**Background**

A start-up that builds moving figures for outdoor parks has its first orders from forest theme paths. The parks want a life-size, allosaur-like dinosaur that stands beside the path, comes alive when visitors approach, and looks like one unbroken animal. The first figures must be standing by next season. After that the firm expects to build 12 a year.

**Goals**

- An animal 7.4 m long, on two legs, with an open mouth and a raised neck.
- It looks round (head 35° in all), nods (15°), bites (25°), swings its arms (25°) and its tail (25°), blinks, and breathes with at least 25 mm of movement at each flank.
- It gives a show with sound, up to a minute long, many times an hour through the season.
- Drives can be changed on site. Cutting the hide and sealing it again is acceptable.

**Constraints**

- The site gives a level concrete slab under gravel 0.2 m deep, in a bed of at most 2.2 by 3.6 m. No fixings may show.
- Supply is 230 V, at most 650 W. Only low voltage may enter the figure. Power and sound equipment stands close by, out of sight. An attendant can stop the motion at the bed.
- A fence keeps visitors 1.5 m away. Someone who climbs it may still pull with 200 N on snout, wrist or tail.
- It stands outdoors all year, in rain, frost and gusts of 100 km/h.
- It travels in a lorry bay 8 m long and 2.3 m high. No single lift on site exceeds 400 kg.
- It is a mid-priced figure: cost matters, but so does the look.
- The maker is a general show-figure workshop with metal, wood, plastics, composites, textile, printing and electrical departments, and the usual trade suppliers.

---

## What the animal has to withstand

Three load cases set the steel.

- **Gust.** 100 km/h is about 0.5 kPa. On some 4.5 m² of side area, with a shape factor of 1.3, that is 2.9 kN, acting about 1.5 m above the soles. Each leg takes 2.9 × 1.5 / 2 = 2.2 kN m.
- **Hand pull.** 200 N on snout, wrist and tail end.
- **Its own weight.** I estimate 560 kg with base, boards and controls. Neck, head and jaw are about 60 kg of that.

## Main choices

| Question | Chosen | Alternative | Why it loses |
|---|---|---|---|
| Legs and body | Bolted at hips and soles | One welded figure | About 2.5 m high over the soles, for a 2.3 m bay; about 520 kg with its base, for a 400 kg lift |
| Covering | Soft foam under an elastic hide | Hard shell panels | At the head, 20° on a 202 mm radius opens a 70 mm gap |
| Moving a limb | Crank that turns one way, rod and lever | Gearmotor on the joint | The neck needs about 275 N m; a 90 N m unit does it through the crank, and needs no reversing or end switches |
| Tail | One driven joint, two sprung ones | Three driven joints | Two more 100 W motors make 728 W |

## Standing on hidden feet

Two 3 m channel rails and six cross members lie on the slab, held by eight M16 anchors. The leg flanges end 135 mm above the slab, so 200 mm of gravel covers them and their bolt heads. The bed boards' 16 screws go in from outside, where they would show, so each is sunk 8 mm under a glued pine plug.

Each leg is three lengths of 100 × 100 × 5 tube, mitred at ankle and knee. The gust gives 2.2 kN m / 57,000 mm³ = 39 MPa, against a yield of 235. The trunk is a truss of 50 × 50 × 3 tube and 30 × 30 × 2 braces, with a 100 mm beam across the hips.

## Seven motions from seven one-way motors

All motors are 24 V worm gearmotors. The worm holds the pose, so there are no brakes. The crank's dead centres set the travel. Mid-stroke torque is 0.97 × motor torque × lever / throw. For the neck that is 0.97 × 90 × 180 / 31.9 = 493 N m.

| Axis | Needs, estimated | Gets | Travel |
|---|---|---|---|
| Neck | 275 N m | 493 N m | 20° |
| Head | 39 N m | 64 N m | 40° |
| Jaw | 30 N m | 37 N m | 30° |
| Arms | 25 N m and shoulder foam | 66 N m | 30° |
| Tail root | 90 N m | 147 N m | 30° |
| Flanks | to be tested | 248 N m | 5° |
| Eyelids | friction only | 0.9 N m | 60° |

The neck's need is about 340 N m of weight and 30 N m to stretch the foam, less 94 N m from two balance springs.

Its rod is pushed. In mid-stroke, at the motor's peak of 1.5 times rated torque, it carries 739 / 0.18 = 4.1 kN. Plain M12 stud (9.85 mm core, 560 mm between balls) buckles at about 3 kN. The rod is therefore 16 mm bar, which buckles at about 21 kN, with M12 ends. A 20 mm cross bar catches the levers if the rod fails.

One double-shaft motor moves both flanks. Hinged grids of bent rod press the foam outward from inside, so the hide needs no slit.

Each eyelid turns on a 60 mm pin centred on the eye, which reaches 2.7 mm into the lid's front boss and 2.5 mm into its rear ear. Set 2.5 mm further back, it would barely reach the boss, and the ear alone would carry the lid.

The tail's free hinges have two springs each, about 100 N m per radian, and meet stops at 12°.

## Thin bones for the 200 N pull

- **Tail end:** 200 N × 1.53 m, pulled square at the end of the steel, on 30 × 3 tube (1,565 mm³) is 196 MPa. S355 leaves room for the tail's own weight. Two gussets stiffen the root.
- **Wrist:** 200 N × 0.584 m, pulled square on the longer left arm, on 25 × 2.5 tube (906 mm³) is 129 MPa.
- **Snout:** 200 N × 0.98 m, from the snout's tip, on the 40 × 40 × 2 skull boom (3,670 mm³) is 53 MPa.
- **Drives:** Pulled the way they swing, snout, wrist and tail end load theirs with 196, 117 and 200 N × 3.28 m = 656 N m, against 64, 66 and 147. Before release their levers need slipping clutches, and the limbs fixed stops just past their travel, which take the pull and set a slipped limb straight again; both are still to be sized. The gust loads the tail root more: 0.5 kPa × 1.3 × 1.0 m² × 1.27 m = 0.83 kN m, which its stops must take; the head's share is to be worked out. Pulled down by the snout, the neck bears 340 + 30 − 94 + 200 × 1.43 = 562 N m, over its rated 493 but under its peak of 739, which lasts only a moment. For a longer pull the balance springs must take about 70 N m more.

The jaw, both flanks and the tail's two free hinges share one knuckle, bush and 16 mm pin.

## A hide without gaps

The foam comes in 26 panels. At neck, head and tail they meet in ball-shaped scarfs centred on the joint's axis and squeezed by 1 mm. The hide of stretch fabric and silicone covers all seams. At the head the foam stretches 70 mm over about 470 mm, or 15%.

Cheek webs and gullet are fabric with a tuck that pays out as the mouth opens wider. Muscles and wrinkles are carved into the mould, and each wrinkle is sunk along the direction in which the panel leaves it.

## Making twelve a year

At this volume nothing earns hard tooling. Steel is cut from stock, and only the foam needs moulds.

| Pieces | Material | Process and what it asks |
|---|---|---|
| Base, columns, truss | S235 section | Sawn; straight lengths, mitres |
| Neck core and tail cores | S355 tube | Sawn or bent; ends coped to the hubs |
| Hoops, grids, arches | S355 rod | Bent at a radius of two diameters |
| Flanges, lugs, motor plates | S235 plate | Laser-cut, some tapped; flat |
| Clevises | S355, 6 mm | Laser-cut and folded |
| Cranks | S355 plate | Laser-cut, reamed, broached |
| Hubs, knuckles | S235 bar | Turned; reamed after welding |
| Shafts, hinge pins | C45 bar | Sawn or turned, cross-drilled |
| Hide panels, tongue | Foam | Cold-moulded; must strip from the mould |
| Palate, mouth floor | Foam sheet | Laser-cut |
| 50 teeth, 14 claws, eyes | Resin | Printed, painted |
| Eyelids, crests, screw caps | PA12 | Printed, painted |
| Rock cover | Foam, hard-coated | Moulded |
| Control box | S235, 1.5 mm | Laser-cut and folded |
| Bed boards, plugs | Pine | Sawn; plugs cut with a plug cutter |

The main bought parts are the gearmotors, sealed housed bearings, rod ends, bushes, the power supply, contactor, breaker, loudspeaker, motion sensor and stop button.

## Power under a rock

Mains ends in a box beside the bed, under a hollow rock that also hides the loudspeaker. The rock is held by two screws, whose heads are hidden by push-on caps in its colour, and lifts off over its cables. A 24 V harness runs under the gravel and up the left leg to a junction box in the trunk. From there each motor has its own lead, through rubber-lined eyes, with a loop at the neck and head joints. The stop button on the left board opens the contactor in the motor supply. Glued caps cover its two screws and the motion sensor's.

## Building and opening it

Weld and paint the frames, then fit motors, cranks, bearings, rods and leads, and run the bare frame. Glue on the foam and close the seams, then set the mouth, teeth and crests. On site, anchor the base, bolt on the legs, lower the body onto them, pin on the arms and close the skin there.

Neck and arm motors sit on one plate held by four M8 screws. It drops out through a slit in the belly seam, and so does the tail motor. The other four need their own cuts.

## Check against the brief

| Target | Verdict |
|---|---|
| 7.4 m long | Met: 7.37 m |
| Head 35°, neck 15°, jaw, arms and tail 25° | Met on the linkages: 40°, 20°, 30°, 30°, 30°; the arms' torque against the shoulder foam is to be measured |
| Breathing 25 mm | About 31 mm at the rods' pins; on the hide, to be tested |
| Blinking | To be tested: 60° of lid travel |
| Show duty, all weather | To be tested, once the fatigue of welds and springs is worked out |
| Drives changed on site | To be tested for flanks, head, jaw and lids |
| Bed 2.2 × 3.6 m | Met: 1.84 × 3.25 m over button and sensor; but the rock needs slab 0.9 m past the left board, which the park has yet to be asked for |
| 650 W | To be measured: 564 W at 24 V reaches the limit at 87% efficiency |
| No fixings showing | Met: the figure's are hidden; 16 plugs cover the boards' screws, and 6 caps those of rock, button and sensor |
| Power and sound out of sight | Met: under the rock |
| Low voltage only in the figure | Met: 24 V |
| Stop at the bed | Met: the button on the left board cuts the supply of all seven motors |
| 200 N pulls | Missed: tubes hold, but drives of head, arms and tail root don't yet, and the neck's does only for a moment; thin rods, welds and hinges to be tested |
| 100 km/h gust | Missed: leg tubes hold, but the tail drive gets 830 N m against 147 until its clutch and stops are in; whole figure to be tested |
| Lorry bay | Met: body 7.4 m long, 1.9 m high, for 8 and 2.3 m |
| 400 kg lift | Body about 300 kg, to be weighed |
| Mid price | Not costed: parts, moulds and hours must be priced before release |

Nothing senses a hand in the jaw, and the fence that has to prevent that can be climbed. Before any figure is sold, the jaw's lever must get a clutch and stops like the tail's, so that it gives way on a hand; the slip torque has to be worked out and the bite tested.

Weak spots that stay open:

- The jaw drive has the least reserve, and the supply runs at 23.5 of its 25 A. If the first figure draws more, the jaw needs a slower gear, or the show fewer motions at once.
- With the mouth shut, the tongue's back presses about 10 mm into the palate. Both are soft foam, but this loads the jaw drive, so the tongue must be made that much lower there.

The model still lacks the slipping clutches and fixed stops for head, arms, tail and jaw, and the stronger balance springs for the neck.

design.py (build123d, millimetres) builds the pieces and their assembly, and ends with product, the parts list, where each made piece names the folder of its shop programs. Its other words: bodies: what moves as one, the first standing still; joins: how the copies of a body hold; joints: a tree, each at 0 in the pose drawn; stops: copies that meet at the end of a range; loops: pins that close a linkage; springs: their two ends; cables: drawn only; order: each copy with the way it comes from, and how far; show: about six seconds of the product at work; stands: false if it is held, hung or bolted down; mounted: what a wall, door or bench holds; slings: cloth or cord fast to two bodies; yearly: how many are made in a year; spec: the ratings, loads, sizes and flows of such a product; drives: what moves each axis; tools: tool points with their payload. Part 1 of 5:

FILE: design.py
"""Animatronic allosaur, 7.4 m: welded steel frame, seven worm gearmotors with cranks and rods, soft foam under one elastic hide."""

import functools
import math
import random
from collections import defaultdict, namedtuple
from contextlib import contextmanager
from itertools import accumulate

from build123d import *
from build123d.topology import SkipClean


# The animal faces -y, its left is +x, and z = 0 is the slab under the gravel.
LEFT, RIGHT = 1, -1
SIDES = (RIGHT, LEFT)
GRAVEL_TOP = 200
ON_BASE, UNDER_FACE = (Align.CENTER, Align.CENTER, Align.MIN), (Align.CENTER, Align.CENTER, Align.MAX)

# ---------------------------------------------------------------- axes, as (y, z) on the middle plane
TRUSS_TOP, TRUSS_BOTTOM, TRUSS_X, TRUSS_TUBE = 1890, 1620, 110, 50  # centres and size of the longerons
UCP206_HEIGHT = 42.9
NECK_AXIS = (-1500, TRUSS_TOP + 1.5 * TRUSS_TUBE + UCP206_HEIGHT)
HEAD_AXIS = (-1950, 2285)
JAW_AXIS = (-2200, 2265)  # just behind the mouth's corner
ARM_AXIS = (-1350, 1760)
TAIL_AXES = [(600, 1705), (1500, 1635), (2400, 1495)]  # the driven root, then two sprung hinges

# ---------------------------------------------------------------- skin
# A row is one section: (y, z) of its back, (y, z) of its belly, half its width, how full it is (2: an ellipse),
# how much wider it is toward the back, and its x.
BODY_ROWS = [
    (4420, 738, 4412, 722, 8, 2, 0, 0),
    (4300, 792, 4284, 752, 18, 2, 0, 0),
    (4000, 910, 3972, 836, 31, 2, 0, 0),
    (3600, 1090, 3556, 980, 46, 2, 0, 0),
    (3200, 1290, 3150, 1148, 62, 2, 0, 0),
    (2800, 1485, 2760, 1285, 82, 2, 0, 0),
    (2400, 1640, 2400, 1348, 108, 2, 0, 0),
    (1950, 1762, 1950, 1392, 140, 2.1, 0, 0),
    (1500, 1840, 1500, 1432, 175, 2.1, 0, 0),
    (1000, 1908, 1000, 1470, 214, 2.2, 0.03, 0),
    (600, 1975, 600, 1440, 245, 2.3, 0.04, 0),
    (250, 2065, 250, 1320, 272, 2.2, 0.18, 0),
    (-150, 2152, -150, 1182, 292, 2.1, 0.34, 0),
    (-420, 2186, -450, 1175, 318, 2.1, 0.34, 0),
    (-600, 2205, -640, 1212, 338, 2.1, 0.32, 0),
    (-780, 2226, -800, 1335, 352, 2.1, 0.16, 0),
    (-1030, 2232, -1100, 1440, 328, 2.2, 0.04, 0),
    (-1240, 2214, -1390, 1550, 276, 2.4, -0.06, 0),
    (-1400, 2218, -1575, 1770, 216, 2.2, 0, 0),
    (-1565, 2305, -1715, 1925, 182, 2.2, 0, 0),
    (-1755, 2454, -1880, 2004, 172, 2.2, 0, 0),
    (-1950, 2550, -2040, 2008, 172, 2.2, 0, 0),
    (-2160, 2590, -2195, 1982, 180, 2.2, -0.04, 0),
]
HEAD_ROWS = [
    *BODY_ROWS[-3:],
    (-2340, 2580, -2340, 1950, 180, 2.3, -0.1, 0),
    (-2530, 2505, -2450, 1930, 160, 2.6, -0.16, 0),
    (-2700, 2415, -2590, 1915, 134, 2.7, -0.18, 0),
    (-2840, 2348, -2730, 1905, 112, 2.7, -0.14, 0),
    (-2905, 2300, -2822, 1915, 88, 2.6, -0.08, 0),
    (-2938, 2244, -2876, 1940, 52, 2.3, 0, 0),
    (-2947, 2180, -2932, 2110, 10, 2, 0, 0),
]
# The jaw's rows have their middle on the lip: (y, z) of the lip, (y, z) of the underside, half width, how full, how much narrower below.
JAW_ROWS = [
    (2 * y - below_y, 2 * z - below_z, below_y, below_z, half, full, egg, 0)
    for y, z, below_y, below_z, half, full, egg in (
        (-2180, 2285, -2185, 1982, 181, 2.2, 0),
        (-2268, 2238, -2265, 1972, 178, 2.3, 0),
        (-2356, 2172, -2345, 1942, 163, 2.3, 0.04),
        (-2444, 2080, -2418, 1902, 138, 2.4, 0.06),
        (-2518, 1985, -2481, 1860, 118, 2.5, 0.08),
        (-2586, 1899, -2541, 1805, 101, 2.5, 0.08),
        (-2645, 1823, -2595, 1751, 83, 2.5, 0.06),
        (-2684, 1773, -2636, 1716, 60, 2.4, 0),
        (-2704, 1747, -2678, 1720, 33, 2.2, 0),
        (-2712, 1737, -2706, 1732, 8, 2, 0),
    )
]
RIGHT_FOOT, LEFT_FOOT = (-300, -370), (390, 460)
FOOT_CONE = [(GRAVEL_TOP, 135), (330, 122), (460, 113)]  # height and radius of the ankle


def foot_rows(x, y):
    return [(y + r, z, y - r, z, r, 2, 0, x) for z, r in FOOT_CONE]


def hip_rows(side):
    return [(85, 2040, -310, 2040, 138, 2, 0, side * 172), (-40, 2102, -245, 2102, 84, 2, 0, side * 108), (-130, 2126, -190, 2126, 24, 2, 0, side * 40)]


LEG_ROWS = {
    RIGHT: [
        *foot_rows(*RIGHT_FOOT),
        (-205, 570, -437, 570, 112, 2.1, 0, -284),
        (-150, 690, -405, 690, 110, 2.2, 0, -272),
        (-180, 840, -470, 840, 114, 2.2, 0, -296),
        (-220, 1030, -610, 1030, 152, 2.2, 0, -356),
        (-260, 1220, -715, 1220, 163, 2.2, 0.05, -392),
        (-160, 1380, -750, 1380, 162, 2.2, 0.08, -392),
        (20, 1560, -670, 1560, 166, 2.2, 0.05, -364),
        (130, 1750, -510, 1750, 178, 2.2, 0, -312),
        (160, 1920, -390, 1920, 172, 2.1, 0, -244),
        *hip_rows(RIGHT),
    ],
    LEFT: [
        *foot_rows(*LEFT_FOOT),
        (580, 570, 355, 570, 108, 2.1, 0, 386),
        (578, 680, 310, 680, 108, 2.2, 0, 385),
        (450, 800, 110, 800, 120, 2.2, 0, 385),
        (350, 970, -110, 970, 160, 2.2, 0.05, 388),
        (300, 1130, -235, 1130, 176, 2.2, 0.08, 392),
        (250, 1330, -290, 1330, 178, 2.2, 0.05, 388),
        (265, 1550, -350, 1550, 180, 2.2, 0, 362),
        (260, 1750, -380, 1750, 182, 2.2, 0, 314),
        (200, 1920, -360, 1920, 172, 2.1, 0, 244),
        *hip_rows(LEFT),
    ],
}
ARM_X = 308
ARM_DROP = {RIGHT: 0, LEFT: 70}  # the left elbow hangs lower
WRIST, WRIST_R = (-1745, 1400), 50
ELBOW_ROW = 4


def arm_rows(side):
    """The root spreads into shoulder and chest; upper arm and forearm meet in a mitre, which is the elbow."""
    drop, (y, z) = ARM_DROP[side], WRIST
    rows = [
        (-1290, 1915, -1400, 1915, 46, 2, 0, 262),
        (-1234, 1795, -1462, 1815, 96, 2.1, 0, 274),
        (-1256, 1675, -1476, 1715, 100, 2.1, 0, 272),
        (-1312, 1565 - drop / 2, -1474, 1645 - drop / 2, 74, 2.1, -0.1, 290),
        (-1392, 1454 - drop, -1492, 1592 - drop, 57, 2, -0.15, ARM_X),
        (-1510, 1457 - drop, -1585, 1574 - drop, 57, 2.1, -0.1, ARM_X),
        (-1620, 1452 - drop, -1678, 1526 - drop, 46, 2.1, 0, ARM_X),
        (-1676, 1436 - drop, -1760, 1474 - drop, 46, 2, 0, ARM_X),
        (y + WRIST_R, z - drop, y - WRIST_R, z - drop, WRIST_R, 2, 0, ARM_X),
    ]
    return [(*row[:7], side * row[7]) for row in rows]


# The left hand hangs from the wrist with its back toward +x and its outer finger toward +y.
PALM_ROWS = [(WRIST_R, 0, -WRIST_R, 0, WRIST_R, 2, 0, 0), (58, -35, -56, -35, 44, 2.3, 0, 12), (62, -65, -58, -65, 30, 2.5, 0, 22), (52, -100, -48, -100, 8, 2.4, 0, 30)]
KNUCKLES = [(0, 0, 10), (12, -35, 20), (28, -100, 22)]  # x, z, radius
FINGER_LINES = {
    "Inner": [*KNUCKLES, (28, -165, 20), (13, -220, 23), (-2, -252, 22)],
    "Middle": [*KNUCKLES, (33, -175, 22), (18, -245, 26), (-2, -284, 22)],
    "Outer": [*KNUCKLES, (28, -155, 19), (14, -200, 23), (-2, -228, 22)],
}
FINGER_FAN, FAN_CENTRE = {"Inner": -11, "Middle": 2, "Outer": 17}, 85
FINGER_D = 10  # the rod in each finger
HAND_TURN = {RIGHT: 30, LEFT: 10}  # the backs of the hands face forward and inward
# A toe begins as a sinew on the front of the ankle.
TOE_ROWS = [
    (-92, 520, -60, 516, 14, 2, 0, 0),
    (-116, 440, -50, 420, 32, 2.2, 0, 0),
    (-144, 370, -45, 310, 39, 2.3, 0, 0),
    (-186, 320, -95, 195, 39, 2.3, 0, 0),
    (-238, 290, -200, 176, 37, 2.3, 0, 0),
    (-284, 274, -270, 186, 36, 2.2, 0, 0),
    (-312, 256, -312, 204, 25, 2, 0, 0),
]
DEW_TOE_ROWS = [(-100, 570, -80, 566, 8, 2, 0, 0), (-140, 490, -90, 474, 24, 2, 0, 0), (-178, 420, -112, 400, 27, 2, 0, 0), (-190, 370, -142, 370, 23, 2, 0, 0)]
TOE_FAN, DEW_TOE_TURN = {RIGHT: 43, LEFT: 24}, 100
FOOT_TURN = {RIGHT: -25, LEFT: 3}
FINGER_SCUTE, TOE_SCUTE, LIP_SCALE = (30, 7), (42, 5), (31, 10)  # pitch and height
LIP_BAND = 20  # half the width of a lip's row of scales

MOUTH_CORNER = (-2208, 2315)
UPPER_LIP_SLOPE = 19
LIP_BEND = (-2444, 2080)  # the lower teeth begin here
LOWER_LIP_SLOPE = 52
CHEEK_LIP = [LIP_BEND, (-2356, 2180), (-2268, 2252), (-2200, 2296)]
EYE, EYE_R = (110, -2488, 2407), 27
CREST_LINE = [(92, -2340, 2484, 10), (90, -2400, 2500, 38), (84, -2490, 2484, 46), (70, -2600, 2434, 32), (56, -2720, 2378, 25), (42, -2820, 2332, 19), (36, -2865, 2300, 8)]  # x, y, z, radius
HORNS = [((80, -2515, 2470), (95, -2488, 2592), 78), ((66, -2640, 2408), (75, -2622, 2506), 44), ((57, -2712, 2374), (68, -2695, 2470), 38), ((50, -2768, 2348), (60, -2750, 2434), 32), ((43, -2818, 2324), (50, -2806, 2394), 26)]  # root, tip, half length
FLANK_FOLD = [(-440, 2080, 0), (-450, 1900), (-515, 1725), (-570, 1664), (-640, 1620), (-718, 1590), (-800, 1578), (-890, 1584), (-980, 1608), (-1055, 1648), (-1115, 1705), (-1165, 1850), (-1170, 2060, 0)]
FLANK_ROLL = [(-520, 2050, 0), (-515, 1900), (-570, 1760), (-672, 1672), (-805, 1638), (-958, 1664), (-1065, 1742), (-1105, 1860), (-1110, 2030, 0)]
THIGH_CLEFT = [(-170, 1960, 0), (-235, 1850), (-380, 1650), (-490, 1470), (-520, 1350), (-430, 1245), (-300, 1200, 0)]
JOWL = [(-2215, 2060, 0), (-2255, 2025), (-2305, 2008), (-2370, 1998), (-2430, 1978), (-2500, 1900, 0)]  # the furrow under the jaw muscle
THROAT_EDGE = [(-1440, 1835, 0), (-1500, 1858), (-1570, 1895), (-1686, 1984), (-1861, 2068), (-2030, 2096), (-2150, 2090, 0)]
# The ridge along belly, chest and throat: y, z, and how many times as wide as deep each half of its V is.
KEEL_LINE = [(330, 1354, 12), (-60, 1190, 1.5), (-220, 1168, 1), (-560, 1180, 0.95), (-690, 1204, 0.95), (-750, 1310, 1.9), (-850, 1352, 2.1), (-1100, 1432, 1.9), (-1380, 1540, 1.9), (-1470, 1606, 1.6), (-1578, 1758, 1.3), (-1650, 1842, 1.4), (-1730, 1918, 1.5), (-1880, 1986, 1.9), (-2040, 2002, 3), (-2190, 1983, 12)]
HIP_X, HIP_Y, HIP_Z = 315, -130, 1750  # middle of the joint between a leg's flange and the trunk's
HIP_WINDOW = ((-155, 1735), 310, 300)
ROOM_FLATS, HEAD_FLATS = 12, 20  # the inside of the foam, and each hoop, has so many sides
# The soft foam is one covering: its panels meet in ball-shaped scarfs, are squeezed together and glued, and the hide of stretch fabric and silicone is laid over all seams.
# Round each axis the foam is free of the cage, and stretches: 8% over the 580 at the neck, 15% over the 470 at the head, 15% over the 600 of the throat, 12% at the tail's hinges.
# That takes 30 N m at the neck, 35 at the head, 15 at the jaw and 55 at the tail's root. Here each panel moves with its link, and the glue in the scarfs between links is not listed
SEAM_SQUEEZE = 1
NECK_BALL = (222, 266)  # half its length along the axis, and its radius
HEAD_BALL = (312, 202)
TAIL_BALLS = [(308, 284), (238, 205), (178, 132)]
CUFF_WALL, THROAT_CUFF = 58, 24  # the foam is so thick on both sides of the head's scarf, and so much thicker under the neck's
THROAT_LAP = ((162, 260), (136, 234), 68)  # the head's foam runs on inside the jaw's: half width and depth outside and inside, and the slant at which it ends

# Muscles, ridges and folds, as seen from the side: height, half width, and the line that they follow; a third number is the share of the height at that point.
BODY_RELIEF = [
    (40, 110, [(-1280, 2060), (-1360, 1940)]),  # shoulder blade
    (52, 95, [(-1300, 1840), (-1385, 1860)]),  # shoulder
    (42, 115, [(-1350, 1730), (-1330, 1590)]),  # armpit
    (20, 200, [(-720, 1850), (-920, 1850)]),  # flank
    (26, 46, FLANK_ROLL),
    (-20, 32, FLANK_FOLD),
    (-10, 45, [(-1300, 2165), (-900, 2185), (-200, 2110), (500, 1950)]),  # beside the spine
    (-10, 110, [(-600, 1500), (-900, 1520)]),  # under the ribs
    (-10, 22, [(-1555, 1880, 0), (-1582, 1811), (-1572, 1765)]),  # collar bone
    (11, 34, [(y + 16, z + 24, *share) for y, z, *share in THROAT_EDGE]),
    (-6, 24, [(y - 10, z - 16, *share) for y, z, *share in THROAT_EDGE]),
]
HEAD_RELIEF = [
    *BODY_RELIEF[-2:],
    (20, 60, [(-2270, 2385), (-2430, 2325)]),  # cheek bone
    (-14, 50, [(-2300, 2470), (-2350, 2450)]),  # temple
    (-6, 48, [(-2485, 2405), (-2495, 2400)]),  # orbit
    (16, 34, [(-2400, 2480), (-2500, 2462), (-2590, 2415)]),  # brow
    (-14, 55, [(-2620, 2310), (-2730, 2255)]),  # hollow before the eye
    (12, 42, [(-2855, 2265), (-2880, 2243)]),  # rim of the nostril
    (-8, 26, [(-2170, 2090, 0), (-2150, 2230), (-2170, 2380), (-2240, 2500)]),  # back of the skull
]
JAW_RELIEF = [
    (44, 60, [(-2266, 2150, 0.8), (-2285, 2100), (-2335, 2078), (-2400, 2040, 0.4)]),  # jaw muscle
    (-12, 18, [(-2230, 2215, 0), (-2290, 2172), (-2360, 2108), (-2440, 2020, 0.3)]),  # the furrow over it
    (-14, 26, JOWL),
]
LEG_RELIEF = {
    RIGHT: [
        (-24, 56, THIGH_CLEFT),
        (34, 90, [(-330, 1930, 0.2), (-470, 1730), (-600, 1540), (-660, 1440, 0.4)]),  # front of the thigh
        (36, 100, [(-50, 1800, 0.3), (-200, 1560), (-320, 1370)]),  # hamstring
        (26, 62, [(-700, 1390), (-695, 1310)]),  # kneecap
        (-10, 34, [(-600, 1290, 0), (-650, 1215), (-720, 1200)]),
        (20, 95, [(-450, 1150), (-380, 1000), (-330, 850, 0)]),  # calf
        (-9, 34, [(-580, 1180, 0), (-500, 1000), (-390, 780), (-350, 600, 0)]),  # beside the shin
        (9, 60, [(-300, 700), (-320, 620)]),  # hock
    ],
    LEFT: [
        (-20, 50, [(20, 1950, 0), (20, 1800), (20, 1500), (20, 1200), (200, 1060, 0)]),
        (28, 100, [(-200, 1900, 0.2), (-190, 1650), (-150, 1300, 0.4)]),
        (28, 90, [(160, 1750, 0.3), (160, 1300)]),
        (18, 70, [(-170, 1170), (-150, 1090)]),
        (20, 100, [(220, 1080), (270, 930), (330, 820, 0)]),
    ],
}
ARM_RELIEF = [(9, 45, [(-1390, 1740, 0), (-1420, 1660), (-1440, 1600, 0)]), (-6, 24, [(-1330, 1720, 0), (-1370, 1600), (-1420, 1520, 0)])]  # biceps, and the furrow behind it

# Wrinkles are scored in sets: depth, pitch, the angle square to them in the side view or the centre that they curve round, and the half width and line of the patch that they cover.
WRINKLE_BANK = 1.7  # half a wrinkle's width, in depths


def crease(depth, line):
    """A single wrinkle, at the bottom of a fold."""
    return (depth, 200, None, 70, line)


NECK_WRINKLES = [
    crease(3.5, [(y - 4, z - 6) for y, z, *_ in THROAT_EDGE[1:-1]]),
    (2.5, 46, 158, 62, [(-1630, 1860), (-1760, 1965), (-1900, 2025), (-2180, 2035)]),  # throat
    (4, 60, 165, 165, [(-1540, 2110), (-1800, 2270), (-2100, 2330)]),
    (3, 74, 68, 175, [(-1540, 2110), (-1800, 2270), (-2100, 2340)]),
]
BODY_WRINKLES = [
    crease(7, FLANK_FOLD[1:-1]),
    *NECK_WRINKLES,
    (3, 56, 140, 150, [(-380, 1350), (-800, 1420), (-1200, 1530)]),  # belly
    (2.5, 58, 118, 105, [(-1400, 1610), (-1540, 1790)]),  # chest
    (6, 58, (-1350, 1690), 150, [(-1340, 1900), (-1310, 2060)]),  # folds over the arm
    (3.5, 78, 16, 200, [(-720, 2020), (-730, 1900), (-880, 1900), (-920, 2020)]),  # flank
    (3, 92, 96, 200, [(-720, 2020), (-730, 1900), (-880, 1900), (-920, 2020)]),
    (3.5, 80, 5, 130, [(-1320, 1960), (-1300, 2120)]),
    (5, 152, 8, 330, [(-100, 1900), (800, 1700), (2400, 1500), (3400, 1130)]),  # back and tail
    (3, 146, 95, 260, [(-100, 1950), (800, 1780), (2400, 1580)]),
]
HEAD_WRINKLES = [*NECK_WRINKLES, (2.5, 44, EYE[1:], 100, [(-2470, 2400), (-2500, 2395)]), *[(2.5, 56, angle, 115, [(-2330, 2370), (-2400, 2330), (-2650, 2290), (-2840, 2210)]) for angle in (62, 165)]]
JAW_WRINKLES = [crease(3.5, JOWL[:-2]), (2.5, 52, 25, 70, [(-2470, 1940), (-2620, 1790)])]
LEG_WRINKLES = {
    RIGHT: [
        crease(5, THIGH_CLEFT[1:-1]),
        (4.5, 66, (-720, 1130), 170, [(-680, 1330), (-640, 1500)]),  # round the knee
        (4, 70, 70, 230, [(-250, 1980), (-420, 1700)]),
        (4, 72, 110, 210, [(-60, 1850), (-300, 1400)]),
        (3.5, 70, (-560, 1500), 200, [(-480, 1130), (-330, 800)]),
        (3.5, 58, (-470, 220), 170, [(-320, 690), (-370, 420)]),  # round the ankle
        (2.5, 110, 165, 150, [(-450, 1130), (-300, 700)]),
    ],
    LEFT: [
        (4.5, 92, (-100, 200), 340, [(-80, 1900), (-40, 1350)]),
        (3.5, 86, 108, 230, [(60, 1020), (400, 720)]),
        (4, 84, (400, 0), 150, [(460, 600), (460, 420)]),
    ],
}
ARM_WRINKLES = [(3, 48, 80, 125, [(-1350, 1820), (-1360, 1760)]), (2.5, 50, 20, 110, [(-1530, 1480), (-1720, 1440)])]


def faired(rows, step):
    """Sections about a step apart, on natural splines through the rows."""
    gaps = [math.hypot((math.dist(a[:2], b[:2]) + math.dist(a[2:4], b[2:4])) / 2, a[4] - b[4]) for a, b in zip(rows, rows[1:])]
    knots, columns = [0, *accumulate(gaps)], []
    count = round(knots[-1] / step)
    for v in zip(*rows):
        bend = [0.0] * len(v)
        for _ in range(30):
            for k, (g, h) in enumerate(zip(gaps, gaps[1:]), 1):
                bend[k] = (6 * ((v[k + 1] - v[k]) / h - (v[k] - v[k - 1]) / g) - g * bend[k - 1] - h * bend[k + 1]) / (2 * (g + h))
        column = []
        for i in range(count + 1):
            s = knots[-1] * i / count
            k = max(n for n in range(len(gaps)) if knots[n] <= s)
            t = (s - knots[k]) / gaps[k]
            column.append(v[k] * (1 - t) + v[k + 1] * t - gaps[k] ** 2 / 6 * t * (1 - t) * (bend[k] * (2 - t) + bend[k + 1] * (1 + t)))
        columns.append(column)
    return list(zip(*columns))


def off_line(y, z, line):
    """How far a point of the side view lies from a line, and the line's third number there."""
    best = (math.inf, 1)
    for (y0, z0, *a), (y1, z1, *b) in zip(line, line[1:]):
        t = min(max(((y - y0) * (y1 - y0) + (z - z0) * (z1 - z0)) / ((y1 - y0) ** 2 + (z1 - z0) ** 2), 0), 1)
        best = min(best, (math.hypot(y - y0 - t * (y1 - y0), z - z0 - t * (z1 - z0)), (a or [1])[0] * (1 - t) + (b or [1])[0] * t))
    return best


def raised(y, z, relief):
    return sum(height * share * math.exp(-((off / half) ** 2)) for height, half, line in relief for off, share in [off_line(y, z, line)])


@functools.cache
def keel_of(row):
    """How far the ridge stands below a section's belly, and the spread of its V."""
    y0, z0, y1, z1 = row[:4]
    aside = lambda point: (point[0] - y0) * (z1 - z0) - (point[1] - z0) * (y1 - y0)
    for a, b in zip(KEEL_LINE, KEEL_LINE[1:]):
        if aside(a) * aside(b) <= 0:
            t = aside(a) / (aside(a) - aside(b))
            return math.dist((y0, z0), [p + t * (q - p) for p, q in zip(a[:2], b)]) - math.dist((y0, z0), (y1, z1)), 1 / ((1 - t) / a[2] + t / b[2])
    return 0, math.inf


def on_section(row, angle, relief=(), keeled=False):
    """The point of a section at that angle from its back, toward +x."""
    y0, z0, y1, z1, half, full, egg, x = row
    s, c = round(math.sin(math.radians(angle)), 12), math.cos(math.radians(angle))
    r = (abs(s) ** full + abs(c) ** full) ** (-1 / full)
    depth = math.hypot(y0 - y1, z0 - z1) / 2
    dy, dz = (y0 - y1) / 2 / depth, (z0 - z1) / 2 / depth
    out, up = half * r * s * (1 + egg * r * c), depth * (1 + r * c)
    if keeled and c < 0:
        drop, spread = keel_of(row)
        up += ((up**4 + (out / spread) ** 4) ** 0.25 - up - drop) * -r * c
    lift = raised(y1 + dy * up, z1 + dz * up, relief) * (1 - 0.7 * abs(s) * (s * x < 0)) / math.hypot(s * depth, c * half)  # a limb is flatter on its inner side
    up += lift * c * half
    return (x + out + lift * s * depth, y1 + dy * up, z1 + dz * up)


def spread(*stops):
    """Even steps between values: first, count, next, count, ..."""
    return [a + (b - a) * k / count for a, count, b in zip(stops[::2], stops[1::2], stops[2::2]) for k in range(count)] + [stops[-1]]


def wrinkle_counts(rings, pitch, way, half, line):
    """For each corner of a patch, how many wrinkles along it lies; they wander as they run."""
    counts = {}
    for i, ring in enumerate(rings[1:-1], 1):
        for j, (x, y, z) in enumerate(ring[1:-1], 1):
            off = off_line(y, z, line)[0]
            if off < half and way is None:
                a, b = min(zip(line, line[1:]), key=lambda run: off_line(y, z, run))
                counts[i, j] = math.copysign(off, (y - a[0]) * (b[1] - a[1]) - (z - a[1]) * (b[0] - a[0])) / pitch
            elif off < half:
                run = math.dist((y, z), way) if isinstance(way, tuple) else y * math.cos(math.radians(way)) + z * math.sin(math.radians(way))
                counts[i, j] = run / pitch + 0.17 * math.sin((1.1 * y + 0.6 * z + 0.5 * x) / pitch) + 0.13 * math.sin((1.3 * z - 0.7 * y - 0.9 * x) / pitch)
    return counts


def quarter_turns(a, b, c, d):
    """How soundly a four-sided facet splits from a to c, and from b to d."""
    turn = lambda p, q, r: ((q - p).conjugate() * (r - p)).imag
    return min(turn(a, b, c), turn(a, c, d)), min(turn(a, b, d), turn(b, c, d))


def along_folds(rings):
    """The facets that lie closer to a ridge or fold if they split the other way."""
    def bow(*corners):
        a, b, c, d = (rings[i][j][0] for i, j in corners)
        return abs(a - b - c + d)

    return {(i, j + 1) for i in range(1, len(rings) - 2) for j in range(1, len(rings[0]) - 2) if bow(*[(i + k, j + 1 - k) for k in range(-1, 3)]) + 2 < bow(*[(i + k, j + k) for k in range(-1, 3)])}


def score(rings, sections, wrinkles):
    """Slides the nearest corners onto each wrinkle and their neighbours onto its banks, and sinks it along the mould's pull. Gives the new rings, and the facets that split the other way."""
    slides, depths, flipped = defaultdict(complex), {}, set()
    for depth, pitch, *patch in wrinkles:
        counts = wrinkle_counts(rings, pitch, *patch)
        for (i, j), here in counts.items():
            n, (x, y, z) = round(here), rings[i][j]
            di, dj = max(((1, 0), (0, 1)), key=lambda d: abs(counts.get((i + d[0], j + d[1]), here) - counts.get((i - d[0], j - d[1]), here)))
            banks, way = [(i + k * di, j + k * dj) for k in SIDES], complex(dj, di)
            share = 1 if patch[0] is None else min(0.85 + 0.85 * math.sin(2.4 * n + (0.9 * x + 0.6 * y - 0.7 * z) / pitch), 1)
            if share < 0.2 or any(abs(counts.get(bank, math.inf) - here) > 0.5 for bank in banks) or any((slides[corner] / way).real for corner in ((i, j), *filter(depths.get, banks))):
                continue
            for k, bank in zip(SIDES, banks):
                if 0 <= (t := (n - here) / (counts[bank] - here)) < 0.5:
                    depths[i, j] = max(depth * share, depths.get((i, j), 0))
                    slides[i, j] += k * t * way
                    for side, (p, q) in zip(SIDES, banks):
                        reach = side * min(side * k * t - 1 + WRINKLE_BANK * depth / math.dist(rings[i][j], rings[p][q]), 0)
                        before = (slides[p, q] / way).real
                        slides[p, q] += way * ((reach - before) / 2 if before else reach)
                    break
    unsound, folded = True, along_folds(rings)
    while unsound:
        unsound, flipped = set(), set(folded)
        for i, j in {(i - di, j - dj) for (i, j), slide in slides.items() if slide for di in (0, 1) for dj in (0, 1)}:
            a, b, c, d = corners = ((i, j), (i, j + 1), (i + 1, j + 1), (i + 1, j))
            first, second = quarter_turns(*[complex(q, p) + slides.get((p, q), 0) for p, q in corners])
            if max(first, second) < 0.04:
                unsound.update(corners)
            liking = lambda p, q: (0, -1, 1)[(p in depths) + (q in depths)]
            flipped.discard((i, j + 1))
            if (second >= 0.04, liking(b, d), second + 0.5 * ((i, j + 1) in folded)) > (first >= 0.04, liking(a, c), first):
                flipped.add((i, j + 1))
        for corner in unsound:
            slides[corner] *= 0.7

    def corner(i, j):
        at = complex(j, i) + slides[i, j]
        (p, s), (q, t) = divmod(at.imag, 1), divmod(at.real, 1)
        (a, b), (c, d) = ([ring[int(q)], ring[(int(q) + 1) % len(ring)]] for ring in (rings[int(p)], rings[min(int(p) + 1, len(rings) - 1)]))
        x, y, z = ((1 - s) * (a[k] + t * (b[k] - a[k])) + s * (c[k] + t * (d[k] - c[k])) for k in range(3))
        out, facing = x - sections[i][7], max(math.dist(a[1:], b[1:]) / math.dist(a, b), 0.6)
        return (x - math.copysign(min(depths.get((i, j), 0) / facing, abs(out) / 4), out), y, z)

    return [[corner(i, j) if slides.get((i, j)) else point for j, point in enumerate(ring)] for i, ring in enumerate(rings)], flipped


def is_flat(a, b, c, d):
    u, v, w = ([q - p for p, q in zip(a, corner)] for corner in (b, c, d))
    return abs(sum(u[k] * (v[k - 2] * w[k - 1] - v[k - 1] * w[k - 2]) for k in range(3))) < 1e-7


def facets_of(rings, flipped=None):
    facets = [rings[0][::-1], rings[-1]]
    for i, (a, b) in enumerate(zip(rings, rings[1:])):
        for k in range(len(a)):
            p, q, r, s = a[k - 1], a[k], b[k], b[k - 1]
            if (flipped is None or k == 0) and is_flat(p, q, r, s):
                facets.append((p, q, r, s))
            else:
                facets += [(p, q, s), (q, r, s)] if (i, k) in (flipped or ()) else [(p, q, r), (p, r, s)]
    return facets


def faceted(rings, flipped=None):
    """A loft of flat facets between rings of corners, whose edges follow the wrinkles; the first and the last ring are flat."""
    return Solid(Shell([Face(Wire.make_polygon(corners)) for corners in facets_of(rings, flipped)]))


def carved(sections, angles, relief=(), wrinkles=(), keeled=False):
    """A body through the sections, at those angles or at so many all round. The carving is held in small facets, which the brushed hide rounds over"""
    angles = spread(0, angles, 360)[:-1] if isinstance(angles, int) else angles
    rings = [[on_section(row, angle, relief, keeled) for angle in angles] for row in sections]
    if angles[-1] == 180 and angles[0]:
        rings = [[(0, *ring[0][1:]), *ring] for ring in rings]
    return faceted(*score(rings, sections, wrinkles))


def scuted(rows, scute, count, skip=0):
    """A finger or toe whose back bears a row of plates, each overlapping the next."""
    (pitch, height), rings = scute, []
    sections = faired(rows, pitch / 5)[::-1]
    for n, row in enumerate(sections[: len(sections) - skip]):
        if n % 5 in (0, 1, 3):
            lift = height * {0: -0.2 * (n > 0), 1: 0.8, 3: 0.55}[n % 5]
            rings.append([on_section(inner(row, -lift * min(max(0.7 + math.cos(math.radians(angle)), 0.15), 1)) if lift else row, angle) for angle in spread(0, count, 360)[:-1]])
    return faceted(rings)


def lip_scales(line, across_lip):
    """A row of cushions along a lip that ends on the middle plane; across_lip is the way in which they are tall."""
    (pitch, height), rings = LIP_SCALE, []
    path = Edge.make_spline(line)
    count = round(path.length / pitch)
    for k, size in [*[(n + part, size) for n in range(count) for part, size in ((0, 0.45), (0.2, 1), (0.8, 1))], (count, 0.45)]:
        centre, along = path @ (k / count), path % (k / count) if k < count else Vector(-1, 0, 0)
        out = along.cross(across_lip).normalized()
        taper = min(0.5 + k / 5, 1)
        rings.append([centre + (out * (size * height * math.cos(a)) + out.cross(along) * (LIP_BAND * (0.7 + 0.3 * size) * math.sin(a))) * taper for a in map(math.radians, (22, 65, 130, 230, 295, 338))])
    return faceted(rings)


def corners_of(row, count=ROOM_FLATS):
    return [Vector(on_section(row, 360 * (k + 0.5) / count)) for k in range(count)]


def room(sections, count=ROOM_FLATS):
    """The hollow inside the foam: flats that lie on the cage."""
    return faceted([corners_of(row, count) for row in sections])


def inner(row, wall=None):
    """A section less its foam, which is a fifth of the half width unless it is given."""
    y0, z0, y1, z1, half, *rest = row
    wall = wall or min(max(half / 5, 15), 55)
    f = wall / math.hypot(y1 - y0, z1 - z0)
    return (y0 + f * (y1 - y0), z0 + f * (z1 - z0), y1 - f * (y1 - y0), z1 - f * (z1 - z0), half - wall, *rest)


@functools.cache
def body_sections(front, rear, step):
    return [row for row in faired(BODY_ROWS, step) if front <= (row[0] + row[2]) / 2 <= rear]


def body_room(front, rear):
    return room([inner(row) for row in body_sections(front, rear, 130)])


def across(outline, start=-1000, end=1000):
    """A side-view outline, drawn out along x."""
    return Solid.extrude(Plane.YZ.offset(start) * Face(outline), (end - start, 0, 0))


def beside(line, side):
    """All that lies on one side of a parting line, which is given as (x, z)."""
    corners = [*line, (side * 1500, line[-1][1]), (side * 1500, line[0][1])]
    return Solid.extrude(Face(Wire.make_polygon([(x, -5000, z) for x, z in corners])), (0, 10000, 0))


def past(x, side=LEFT):
    return Solid.make_box(1000, 10000, 4000, Plane((x - 1000 * (side < 0), -5000, -1000)))


def ball(axis, size, squeeze=0, upright=True):
    """The face of a scarf, turned about a joint's axis."""
    plane = Plane((0, *axis), (0, 1, 0), (0, 0, 1) if upright else (1, 0, 0))
    rings = [toward((0, 0), 1, angle) for angle in spread(-84, 12, 84)]
    return faceted([[plane.from_local_coords((*toward((0, 0), r * (size[1] - squeeze), turn), h * (size[0] - squeeze))) for turn in range(4, 360, 18)] for r, h in rings])


def beyond_ball(axis, size, heading, upright=True):
    """What is trimmed off to leave a ball; heading 0 is toward the tail, 90 is up."""
    way = Vector(0, 1, 0).rotate(Axis.X, heading)
    return Solid.extrude(Face.make_rect(1600, 1600, Plane((0, *axis), (-1, 0, 0), way)), way * 700).cut(ball(axis, size, 0, upright))


# A skin panel: its sculpted body, the side of the parting that it lies on, and what the mould's cavity and core take from it.
Form = namedtuple("Form", "body side outside inside")


def facets_kept(build):
    """A carving's facets are left as they are cut, and not merged."""

    @functools.wraps(build)
    def carve(*sizes):
        was, SkipClean.clean = SkipClean.clean, False
        try:
            return build(*sizes)
        finally:
            SkipClean.clean = was

    return carve


def largest(shape):
    """Crumbs that a feathered edge leaves are trimmed off."""
    solids = shape.solids()
    return Part([max(solids, key=lambda solid: solid.area) if solids[1:] else solids[0]])


@facets_kept
def skin_panel(form, whole=False):
    """A body that goes all round is parted; the others end on the middle plane."""
    other_half = Solid.make_box(1900, 6000, 3000, Plane((-950, -3000, -800))).cut(form.side).solids() if whole else []
    with BuildPart() as panel:
        panel.part = largest(form.body.cut(*other_half, *form.outside, *form.inside))
    return panel.part


def other_side(piece, plane=Plane.YZ):
    with BuildPart() as mirrored:
        mirrored.part = piece.mirror(plane)
    return mirrored.part


def body_half(sections, count):
    return carved(sections, spread(0, count, 180), BODY_RELIEF, BODY_WRINKLES, keeled=True)


@functools.cache
def limb_seat(front, rear, side):
    """The trunk without its wrinkles, which a limb's foam is pressed and glued onto."""
    if side == RIGHT:
        return limb_seat(front, rear, LEFT).mirror(Plane.YZ)
    return carved([inner(row, 3) for row in body_sections(front, rear, (rear - front) // 16)], spread(0, 28, 180), BODY_RELIEF, keeled=True)


@functools.cache
def trunk_form():
    (y, z), length, height = HIP_WINDOW
    hip_window = across(Wire.make_rect(length, height, Plane((y, z, 0))), 20)
    shaft_hole = across(RegularPolygon(30, 8).wire().moved(Pos(ARM_AXIS)), 100)
    drain = Solid.make_box(20, 20, 160, Plane((-10, -310, 1130)))
    sections = [*body_sections(-400, 900, 48), *body_sections(-1565, -415, 20)]
    return Form(body_half(sections, 60), past(0), [beyond_ball(TAIL_AXES[0], TAIL_BALLS[0], 0)], [body_room(-1760, 1060), ball(NECK_AXIS, NECK_BALL, SEAM_SQUEEZE, False), hip_window, shaft_hole, drain])


@functools.cache
def neck_form():
    hollow = [inner(row, CUFF_WALL * (row[2] < HEAD_AXIS[0] - 100)) for row in body_sections(-2200, -1100, 130)]
    hollow = [(*row[:3], row[3] + THROAT_CUFF * (row[2] > NECK_AXIS[0] - 170), *row[4:]) for row in hollow]
    ends = [beyond_ball(NECK_AXIS, NECK_BALL, -22, False), beyond_ball(HEAD_AXIS, HEAD_BALL, 180)]
    return Form(body_half([*body_sections(-1400, -1250, 48), *body_sections(-2175, -1415, 17)], 40), past(0), ends, [room(hollow)])


@functools.cache
def tail_form(n):
    front, rear = TAIL_AXES[n][0], TAIL_AXES[n + 1][0] + 240 if n < 2 else 4500
    end = [beyond_ball(TAIL_AXES[n + 1], TAIL_BALLS[n + 1], 0)] if n < 2 else []
    return Form(body_half(body_sections(front, rear, 48), (20, 17, 11)[n]), past(0), end, [body_room(front - 140, min(rear + 140, 4150)), ball(TAIL_AXES[n], TAIL_BALLS[n], SEAM_SQUEEZE)])


# Both lips lie in planes whose -y runs toward the snout.
UPPER_LIP = Pos(0, *MOUTH_CORNER) * Rot(UPPER_LIP_SLOPE, 0, 0)
LOWER_LIP = Pos(0, *LIP_BEND) * Rot(LOWER_LIP_SLOPE, 0, 0)
# The middle lines of their scales: (x, y) over the upper plane, and (x, y, z) along the jaw.
UPPER_SCALES = [(179, -4), (182, -110), (171, -220), (150, -330), (129, -460), (112, -580), (88, -679), (60, -721), (29, -744), (0, -749)]
LOWER_SCALES = [(180, -2212, 2272), (185, -2272, 2221), (172, -2343, 2164), (147, -2428, 2067), (117, -2502, 1972), (101, -2570, 1886), (83, -2629, 1810), (58, -2668, 1761), (27, -2687, 1736), (0, -2692, 1730)]
NOSTRIL = (66, -2880, 2258), 17  # its floor, and its radius


def toward(start, length, angle):
    """A point of a flat view, at a length and an angle from another."""
    return (start[0] + length * math.cos(math.radians(angle)), start[1] + length * math.sin(math.radians(angle)))


def jaw_side(back, *lip):
    """All that lies under a lip line and ahead of the fold behind the jaw muscle."""
    return across(Wire.make_polygon([(back, lip[-1][1]), (back, 1500), (-3100, 1500), *lip[:-1]]))


def throat_lap(size, start, end):
    """The throat's section, swung about the jaw's axis between two slants."""
    half, depth = size
    return faceted([[on_section((*toward(JAW_AXIS, depth, angle), *toward(JAW_AXIS, -depth, angle), half, 2.2, 0, 0), a) for a in spread(93, 15, 267)] for angle in spread(start, 4, end)])


def head_sections(step):
    return [row for row in faired(HEAD_ROWS, step) if row[0] < HEAD_AXIS[0] + 25]


HEAD_WALL = faired([*[inner(row, wall) for row, wall in zip(HEAD_ROWS, (CUFF_WALL, CUFF_WALL, CUFF_WALL, 40, 36, 38))], (-2815, 2290, -2730, 1960, 66, 2.7, -0.14, 0)], 120)


@functools.cache
@facets_kept
def head_form():
    outside, inside, end = THROAT_LAP
    lap = throat_lap(outside, 99, end)
    mouth = jaw_side(JAW_AXIS[0], toward(MOUTH_CORNER, -900, UPPER_LIP_SLOPE), toward(MOUTH_CORNER, -50, UPPER_LIP_SLOPE), (JAW_AXIS[0], CHEEK_LIP[-1][1] - SEAM_SQUEEZE)).cut(lap)
    orbit = faceted([[(EYE[0] + x, *toward(EYE[1:], r, turn)) for turn in range(0, 360, 15)] for x, r in [(-70, EYE_R + 4.5), *[toward((0, 0), EYE_R + 4.5, angle) for angle in range(90, 0, -16)]]])
    (x, y, z), r = NOSTRIL
    nostril = faceted([[(x + out + 0.5 * p, y + p, z + 0.6 * p + 0.7 * q) for turn in range(0, 360, 30) for p, q in [toward((0, 0), size * r, turn)]] for out, size in ((0, 0.5), (8, 0.9), (60, 1.3))])
    lever_room = Solid.make_box(92, 18, 52, Plane(Vector(EYE) + (-80, 25, -26)))  # for the lid
    scales = lip_scales([spot(UPPER_LIP, x, y, LIP_BAND) for x, y in UPPER_SCALES], heading(UPPER_LIP, z=1))
    body = carved(head_sections(16), spread(0, 27, 112, 9, 180), HEAD_RELIEF, HEAD_WRINKLES, keeled=True).fuse(scales)
    hollow = room(HEAD_WALL, HEAD_FLATS).cut(throat_lap([v + 3 for v in outside], 100, end - 1).cut(throat_lap(inside, 102, end - 3).moved(Pos(0, 0, 3))))
    return Form(body, past(0), [mouth, nostril], [hollow, ball(HEAD_AXIS, HEAD_BALL, SEAM_SQUEEZE), orbit, lever_room])


@functools.cache
@facets_kept
def jaw_form():
    outside, _, end = THROAT_LAP
    hollow = room([inner(row, 18 + row[4] / 8) for row in [(-2150, 2588, -2160, 1985, *JAW_ROWS[0][4:]), *faired(JAW_ROWS, 70)[1:-2]]], HEAD_FLATS) & past(WEB_X + TUCK_WIDTH, RIGHT)
    web_room = across(Wire.make_polygon([toward(JAW_AXIS, 60, 90), *[toward(JAW_AXIS, -WEB_REACH - 4, angle) for angle in spread(10, 5, 60)]]), 60, WEB_X + TUCK_WIDTH)
    outline = jaw_side(JAW_AXIS[0] + SEAM_SQUEEZE, toward(LIP_BEND, -600, LOWER_LIP_SLOPE), *CHEEK_LIP)
    body = (carved(faired(JAW_ROWS, 16), spread(80, 24, 180), JAW_RELIEF, JAW_WRINKLES) & outline).fuse(lip_scales(LOWER_SCALES, heading(LOWER_LIP, z=1)))
    return Form(body, past(0), [], [hollow, throat_lap([v - SEAM_SQUEEZE for v in outside], 99, end - 1), web_room])


def leg_room(side):
    sections = [inner(row, 10 + row[4] / 7) for row in faired(LEG_ROWS[side], 120) if row[1] < 1990]
    y0, _, y1, _, *rest = sections[0]
    return [(y0, GRAVEL_TOP - 20, y1, GRAVEL_TOP - 20, *rest), *sections[1:]]


@functools.cache
def toe(dew=False):
    return scuted(DEW_TOE_ROWS, TOE_SCUTE, 10) if dew else scuted(TOE_ROWS, TOE_SCUTE, 12).split(Plane.XY.offset(GRAVEL_TOP))


def foot_place(side, turn=0):
    return Pos(*(LEFT_FOOT if side == LEFT else RIGHT_FOOT)) * Rot(0, 0, FOOT_TURN[side] + turn)


def toe_places(side):
    return [foot_place(side, k * TOE_FAN[side]) for k in (-1, 0, 1)]


@functools.cache
@facets_kept
def leg_body(side):
    """The toes grow out of the ankle, and strip from the mould as from a glove."""
    sections = faired(LEG_ROWS[side], 23 if side == RIGHT else 30)
    angles = spread(0, 13, 180, 31, 360) if side == RIGHT else spread(0, 18, 180, 16, 360)
    toes = [place * toe() for place in toe_places(side)]
    return sections, carved(sections, angles[:-1], LEG_RELIEF[side], LEG_WRINKLES[side]).fuse(*toes, foot_place(side, -side * DEW_TOE_TURN) * toe(True))


def parting(sections, half):
    """One side of a limb's middle line."""
    corners = [(row[7], row[1]) for row in sections]
    return beside([(corners[0][0], 0), *corners, (corners[-1][0], 2300)], half)


def leg_form(side, half):
    (sections, body), seat, hollow = leg_body(side), limb_seat(-900, 450, side), room(leg_room(side))
    return Form(body, parting(sections, half), *(([], [hollow, seat]) if half == side else ([seat], [hollow])))


def arm_bone_line(side):
    x, (y, z), drop = side * ARM_X, WRIST, ARM_DROP[side]
    return [Vector(x, *ARM_AXIS), Vector(x, -1432, 1532 - drop), Vector(x, y, z + 68 - drop), Vector(x, y, z + WRIST_PLATE[1] - drop)]


@functools.cache
def arm_body(side):
    rows = arm_rows(side)
    return carved([*faired(rows[: ELBOW_ROW + 1], 17), *faired(rows[ELBOW_ROW:], 17)[1:]], 22, ARM_RELIEF, ARM_WRINKLES)


def arm_form(side, half):
    """The halves part on the arm's widest line, and the bone lies in a groove that is open to it."""
    line, grip, (elbow, shoulder), inboard = arm_bone_line(side), ARM_TUBE[0] / 2, (1560 - ARM_DROP[side], 1680), 34
    middle = lambda z: side * (ARM_X + 1 - inboard * min(max((z - elbow) / (shoulder - elbow), 0), 1))
    path, turns = FilletPolyline(*line, radius=2 * ARM_TUBE[0]), [toward((0, 0), grip, 45 * k + 22.5) for k in range(8)]
    stations = [(path @ t, (path % t).cross(TO_LEFT)) for t in spread(0, 20, 1)]
    channel = faceted([[Vector(out + (p.X if out * side > 0 else middle(p.Z)), p.Y, p.Z) + n * up for up, out in turns] for p, n in stations])
    (x, y, z), r = line[-1], WRIST_PLATE[0] / 2 + 2
    wrist_room = room([(y + r, z + up, y - r, z + up, r, 2, 0, x) for up in (4, -20)])
    hub_room = across(RegularPolygon(22, 8).wire().moved(Pos(ARM_AXIS)), *sorted((side * 150, side * (ARM_X + 32))))
    seat, hollows = limb_seat(-1560, -1100, side), [channel, wrist_room, hub_room]
    return Form(arm_body(side), beside([(middle(z), z) for z in (0, elbow, shoulder, 2300)], half), *(([], [*hollows, seat]) if half == side else ([seat], hollows)))


def finger_line(name):
    """(x, y, z, radius) from the wrist to the claw."""
    return [(x, round((FAN_CENTRE - z) * math.tan(math.radians(FINGER_FAN[name])), 1), z, r) for x, z, r in FINGER_LINES[name]]


@functools.cache
@facets_kept
def hand_body():
    """Each finger is carved in its own side view, and turned to face the hand's back."""
    fingers = [scuted([(x + r, z, x - r, z, r, 2.2, 0, -y) for x, y, z, r in finger_line(name)], FINGER_SCUTE, 12, 3).rotate(Axis.Z, -90) for name in FINGER_LINES]
    return carved(faired(PALM_ROWS, 14), spread(7, 22, 367)[:-1]).fuse(*fingers)


@functools.cache
def hand_form(half):
    bed, sides, grooves = FINGER_D / 2, [], []
    for (name, line), angles in zip(FINGER_LINES.items(), ((-60, -4.5), (-4.5, 9.5), (9.5, 60))):
        sector = across(Wire.make_polygon([(0, FAN_CENTRE), *[toward((0, FAN_CENTRE), 700, angle - 90) for angle in angles]]))
        sides.append(beside([(0, 200), *[(x, z) for x, z, _ in line], (line[-1][0], -700)], half) & sector)
        grooves.append(room([(y + bed, z, y - bed, z, bed, 2, 0, x) for x, y, z in finger_rod_line(name)], 8))
    return Form(hand_body(), sides[0].fuse(*sides[1:]), [], grooves)


def finger_rod_line(name):
    """It runs from the wrist plate into the claw."""
    *line, tip = (Vector(*point[:3]) for point in finger_line(name))
    lean = math.tan(math.radians(FINGER_FAN[name]))
    return [*[Vector(0, (FAN_CENTRE - z) * lean, z) for z in (WRIST_PLATE[1] - 2, -8)], *line[1:], tip + (tip - line[-1]).normalized() * 14]


@functools.cache
def make_trunk_skin_left():
    return skin_panel(trunk_form())


def make_trunk_skin_right():
    return other_side(make_trunk_skin_left())


@functools.cache
def make_neck_skin_left():
    return skin_panel(neck_form())


def make_neck_skin_right():
    return other_side(make_neck_skin_left())


@functools.cache
def make_head_skin_left():
    return skin_panel(head_form())


def make_head_skin_right():
    return other_side(make_head_skin_left())


@functools.cache
def make_jaw_skin_left():
    return skin_panel(jaw_form())


def make_jaw_skin_right():
    return other_side(make_jaw_skin_left())


@functools.cache
def make_tail_root_skin_left():
    return skin_panel(tail_form(0))


def make_tail_root_skin_right():
    return other_side(make_tail_root_skin_left())


@functools.cache
def make_tail_middle_skin_left():
    return skin_panel(tail_form(1))


def make_tail_middle_skin_right():
    return other_side(make_tail_middle_skin_left())


@functools.cache
def make_tail_tip_skin_left():
    return skin_panel(tail_form(2))


def make_tail_tip_skin_right():
    return other_side(make_tail_tip_skin_left())


def make_right_leg_outer_skin():
    return skin_panel(leg_form(RIGHT, RIGHT), True)


def make_right_leg_inner_skin():
    return skin_panel(leg_form(RIGHT, LEFT), True)


def make_left_leg_outer_skin():
    return skin_panel(leg_form(LEFT, LEFT), True)


def make_left_leg_inner_skin():
    return skin_panel(leg_form(LEFT, RIGHT), True)


def make_right_arm_outer_skin():
    return skin_panel(arm_form(RIGHT, RIGHT), True)


def make_right_arm_inner_skin():
    return skin_panel(arm_form(RIGHT, LEFT), True)


def make_left_arm_outer_skin():
    return skin_panel(arm_form(LEFT, LEFT), True)


def make_left_arm_inner_skin():
    return skin_panel(arm_form(LEFT, RIGHT), True)


@functools.cache
def make_left_hand_back():
    return skin_panel(hand_form(1), True)


@functools.cache
def make_left_hand_palm():
    return skin_panel(hand_form(-1), True)


def make_right_hand_back():
    return other_side(make_left_hand_back(), Plane.XZ)


def make_right_hand_palm():
    return other_side(make_left_hand_palm(), Plane.XZ)


# ---------------------------------------------------------------- mouth, eyes, crests, toes and claws
GUM = 12
# Half outlines of the gums in the lips' planes, as (x, y), from the cheek web to the front.
PALATE_BACK, FLOOR_BACK = -165, 45
WEB_X, WEB_THICK, WEB_REACH = 104, 2, 275  # the last from the jaw's axis
WEB_SLOT = (-30, -325)  # where a cheek web stands in the palate
# Webs and gullet lie ahead of the jaw's axis, so they fold as it shuts. Each has a tuck, glued at its hem only, which pays out as the jaw opens wider
TUCK_R, WEB_TUCK, GULLET_TUCK = 3, 36, 22
TUCK_WIDTH = 2 * (TUCK_R + WEB_THICK)
PALATE_LINE = [(139, -370), (130, -470), (111, -580), (90, -680), (60, -732), (0, -754)]
FLOOR_LINE = [(122, -20), (110, -120), (94, -220), (81, -310), (59, -384), (0, -427)]
TEETH = {"small": (56, 19), "middle": (70, 24), "large": (90, 29)}  # length and width at the gum
TOOTH_LINE = [(0.85, -0.1), (1, 0.15), (0.92, 0.35), (0.68, 0.6), (0.38, 0.82), (0.08, 1)]  # girth and height, as parts of the whole
TOOTH_LEAN = 6
TOOTH_PEG = (10, 11)
UPPER_TEETH = [(126, -385, "small"), (122, -420, "middle"), (117, -452, "middle"), (112, -484, "middle"), (106, -517, "middle"), (100, -552, "middle"), (94, -588, "middle"), (86, -624, "large"), (80, -658, "middle"), (66, -688, "large"), (45, -716, "large"), (16, -736, "middle")]
LOWER_TEETH = [(100, -72, "small"), (96, -100, "small"), (91, -128, "small"), (86, -156, "middle"), (82, -185, "middle"), (77, -215, "middle"), (73, -245, "middle"), (68, -275, "middle"), (63, -305, "middle"), (57, -334, "middle"), (49, -361, "middle"), (36, -386, "middle"), (14, -404, "middle")]
TONGUE_ROWS = [(40, 16, 40, -30, 30, 2, 0, 0), (0, 52, 0, -18, 56, 2.5, 0, 0), (-130, 70, -130, -8, 57, 2.6, 0, 0), (-250, 78, -250, 8, 46, 2.6, 0, 0), (-315, 88, -320, 40, 33, 2.3, 0, 0), (-346, 82, -348, 68, 8, 2, 0, 0)]
CLAW_LEAN = 30
CLAW_ROWS = [(21, 0, -21, 0, 21, 2, 0, 0), (28, 22, -12, 32, 18, 2, 0, 0), (36, 45, 12, 60, 11, 2, 0, 0), (50, 72, 47, 75, 2, 2, 0, 0)]


def gum(line, back, teeth, way):
    with BuildPart() as plate:
        with BuildSketch():
            with BuildLine():
                Spline(*line, *[(-x, y) for x, y in line[-2::-1]])
                Polyline(*[(-x, y) for x, y in (line[0], *back)], *back[::-1], line[0])
            make_face()
            with Locations(*[(side * x, y) for x, y, _ in teeth for side in SIDES]):
                Circle(TOOTH_PEG[0] / 2 + 0.1, mode=Mode.SUBTRACT)
        extrude(amount=way * GUM)
    return plate.part


def make_palate():
    return gum(PALATE_LINE, [(160, -220), (165, WEB_SLOT[0]), (WEB_X + WEB_THICK, WEB_SLOT[0]), (WEB_X + WEB_THICK, WEB_SLOT[1]), (WEB_X, WEB_SLOT[1]), (WEB_X, PALATE_BACK)], UPPER_TEETH, -1)


def make_mouth_floor():
    return gum(FLOOR_LINE, [(WEB_X - 1, 0), (WEB_X - 1, FLOOR_BACK)], LOWER_TEETH, 1)


def tongue_form():
    return Form(carved(faired(TONGUE_ROWS, 20), 22).split(Plane.XY.offset(GUM)), past(0), [], [])


def make_tongue():
    with BuildPart() as tongue:
        add(tongue_form().body)
    return tongue.part


def tooth(size):
    length, width = TEETH[size]
    with BuildPart() as crown:
        with BuildSketch(Plane.XZ.rotated((-TOOTH_LEAN, 0, 0))):
            Polygon((0, TOOTH_LINE[0][1] * length), *[(girth * width / 2, height * length) for girth, height in TOOTH_LINE], (0, length), align=None)
        revolve(axis=Axis.Z.located(Rot(-TOOTH_LEAN, 0, 0)))
        split(bisect_by=Plane.XY)
        Cylinder(TOOTH_PEG[0] / 2, TOOTH_PEG[1], align=UNDER_FACE)
        chamfer(crown.edges().sort_by(Axis.Z)[0], 1)
    return crown.part


def make_small_tooth():
    return tooth("small")


def make_middle_tooth():
    return tooth("middle")


def make_large_tooth():
    return tooth("large")

def make_claw():
    with BuildPart() as claw:
        add(carved(faired(CLAW_ROWS, 9), 18))
        Cylinder(FINGER_D / 2 + 4, 36, rotation=(-CLAW_LEAN, 0, 0), mode=Mode.SUBTRACT)  # glue pocket for the finger rod
    return claw.part


def horn(root, tip, half):
    rows = []
    for t, girth in ((0, 1), (0.45, 0.72), (0.85, 0.34), (1, 0.1)):
        x, y, z = (a + t * (b - a) for a, b in zip(root, tip))
        rows.append((*toward((y, z), girth * half, 25), *toward((y, z), -girth * half, 25), girth * (8 + half / 3), 2, 0, x))
    return carved(faired(rows, 24), 10)


CREST_PLACE = Pos(0, -2600, 2430) * Rot(-21, 0, 0)


@functools.cache
@facets_kept
def make_crest_left():
    ridge = [(*toward((y, z), r, 115), *toward((y, z), -r, 115), r, 2, 0, x) for x, y, z, r in CREST_LINE]
    knobs = [(4, 45, 20, 200, [row[:2] for row in ridge])]
    skull = carved([inner(row, SEAM_SQUEEZE) for row in head_sections(32)[9:-3]], spread(0, 11, 80, 1, 180), HEAD_RELIEF)
    with BuildPart() as crest:
        crest.part = largest(CREST_PLACE.inverse() * carved(faired(ridge, 16), 12, wrinkles=knobs).fuse(*[horn(*size) for size in HORNS]).cut(skull))
    return crest.part


def make_crest_right():
    return other_side(make_crest_left())


def hand_place(side):
    return Pos(side * ARM_X, WRIST[0], WRIST[1] - ARM_DROP[side]) * Rot(0, 0, -90 - side * HAND_TURN[side])


def finger_claws(side):
    tips = [finger_line(name)[-1] for name in FINGER_LINES]
    return [hand_place(side) * Pos(x, side * y, z) * Rot(0, 180, -90) for x, y, z, _ in tips]


def tooth_places(size):
    upper = [UPPER_LIP * Pos(side * x, y, -GUM) * Rot(0, 180, 0) for x, y, kind in UPPER_TEETH if kind == size for side in SIDES]
    lower = [LOWER_LIP * Pos(side * x, y, GUM) for x, y, kind in LOWER_TEETH if kind == size for side in SIDES]
    return upper, lower


TOE_CLAW = Pos(0, TOE_ROWS[-1][0], (TOE_ROWS[-1][1] + TOE_ROWS[-1][3]) / 2) * Rot(90, 0, 180)
DEW_CLAW = Pos(0, (DEW_TOE_ROWS[-1][0] + DEW_TOE_ROWS[-1][2]) / 2, DEW_TOE_ROWS[-1][1]) * Rot(0, 180, 180)


# ---------------------------------------------------------------- drives and bearings: sizes
PITCH = {3: 0.5, 4: 0.7, 5: 0.8, 6: 1, 8: 1.25, 10: 1.5, 12: 1.75, 14: 2, 16: 2}
CLEAR = {3: 3.4, 4: 4.5, 5: 5.5, 6: 6.6, 8: 9, 10: 11, 12: 13.5, 14: 15.5, 16: 17.5}

# A connecting rod's kit: ISO 12240-4 rod ends, the spacer under each, the plate of crank and lever, and how far below the rod the motor's face lies.
Kit = namedtuple("Kit", "d width eye_width eye ball reach thread neck flats spacer plate face screw")
LIGHT = Kit(8, 12, 9, 22, 15.88, 36, 16, 12.5, 14, 4, 10, 37, 25)
HEAVY = Kit(12, 16, 12, 30, 22.23, 50, 22, 17.5, 19, 5, 15, 46, 35)

# A worm gearmotor: its wheel case, the worm's offset, the motor can, the keyed shaft and the tapped holes in its face.
Motor = namedtuple("Motor", "case depth offset can length shaft key circle screw holes")
WORM_50 = Motor(120, 80, 50, 78, 230, 25, 8, 85, 8, 4)
WORM_40 = Motor(100, 70, 40, 68, 160, 18, 6, 75, 8, 4)
WORM_30 = Motor(80, 56, 30, 54, 125, 12, 4, 65, 6, 4)
WIPER = Motor(88, 62, 38, 60, 105, 12, 4, 50.8, 6, 3)
KEY_RISE = {4: 1.5, 6: 2.5, 8: 3}  # DIN 6885
MOTOR_TAP, PILOT_OVER, SOCKET_HEIGHT = 14, 14, 10


def frame(origin, x, z):
    return Location(Plane(origin, x, z))


def slant(angle):
    """A direction in the side view, from +y toward +z."""
    return Vector(0, 1, 0).rotate(Axis.X, angle)


def compass(angle):
    return Vector(1, 0, 0).rotate(Axis.Z, angle)


def spot(place, x=0, y=0, z=0):
    return (place * Pos(x, y, z)).position


def heading(place, x=0, y=0, z=0):
    return spot(place, x, y, z) - spot(place)


UP, DOWN, FORE, AFT, TO_LEFT, TO_RIGHT = Vector(0, 0, 1), Vector(0, 0, -1), Vector(0, -1, 0), Vector(0, 1, 0), Vector(1, 0, 0), Vector(-1, 0, 0)
TUBE_HALF = TRUSS_TUBE / 2
TRUSS_FLOOR, TRUSS_CEILING, TRUSS_ROOF = TRUSS_BOTTOM + TUBE_HALF, TRUSS_TOP - TUBE_HALF, TRUSS_TOP + TUBE_HALF
STATIONS = [355, 20, -385, -790, -1175]  # y of the truss's posts and ties
DECK, KEEL_X = 8, 1  # the motor plates in trunk and neck
FLANK_HINGE = (185, -680, 2020)
HEAD_ROD_Z, BOOM_Z, BOOM, SHELF = 2235, 2315, 40, 5
LID_LEVER, LID_LEAN, LID_EAR, LID_PIN, LID_LINK = 20, 10, 6, 4, 3
LID_PLANE = EYE_R + 0.5 + LID_EAR + LID_PIN / 2  # from the eye's centre back to the links

# A crank drive lies in the plane of its rod: the origin on the limb's axis, +x along the lever at mid-stroke, the motor below.
# The crank turns all round, one way, and its throw swings the lever that far each way; pose is where the lever stands as drawn.
Drive = namedtuple("Drive", "place kit motor lever rod swing pose turn elbow", defaults=[1])


def flank_drive(side):
    x, y, z = FLANK_HINGE
    return Drive(frame((side * x, y - side * (WORM_30.depth / 2 + LIGHT.face), z), DOWN, FORE * side), LIGHT, WORM_30, 330, 185, 2.7, -2.5, 180, side)


JAW_SHUT, JAW_TRAVEL = -17, 30  # shut, the rows of teeth pass each other and the tongue nears the palate
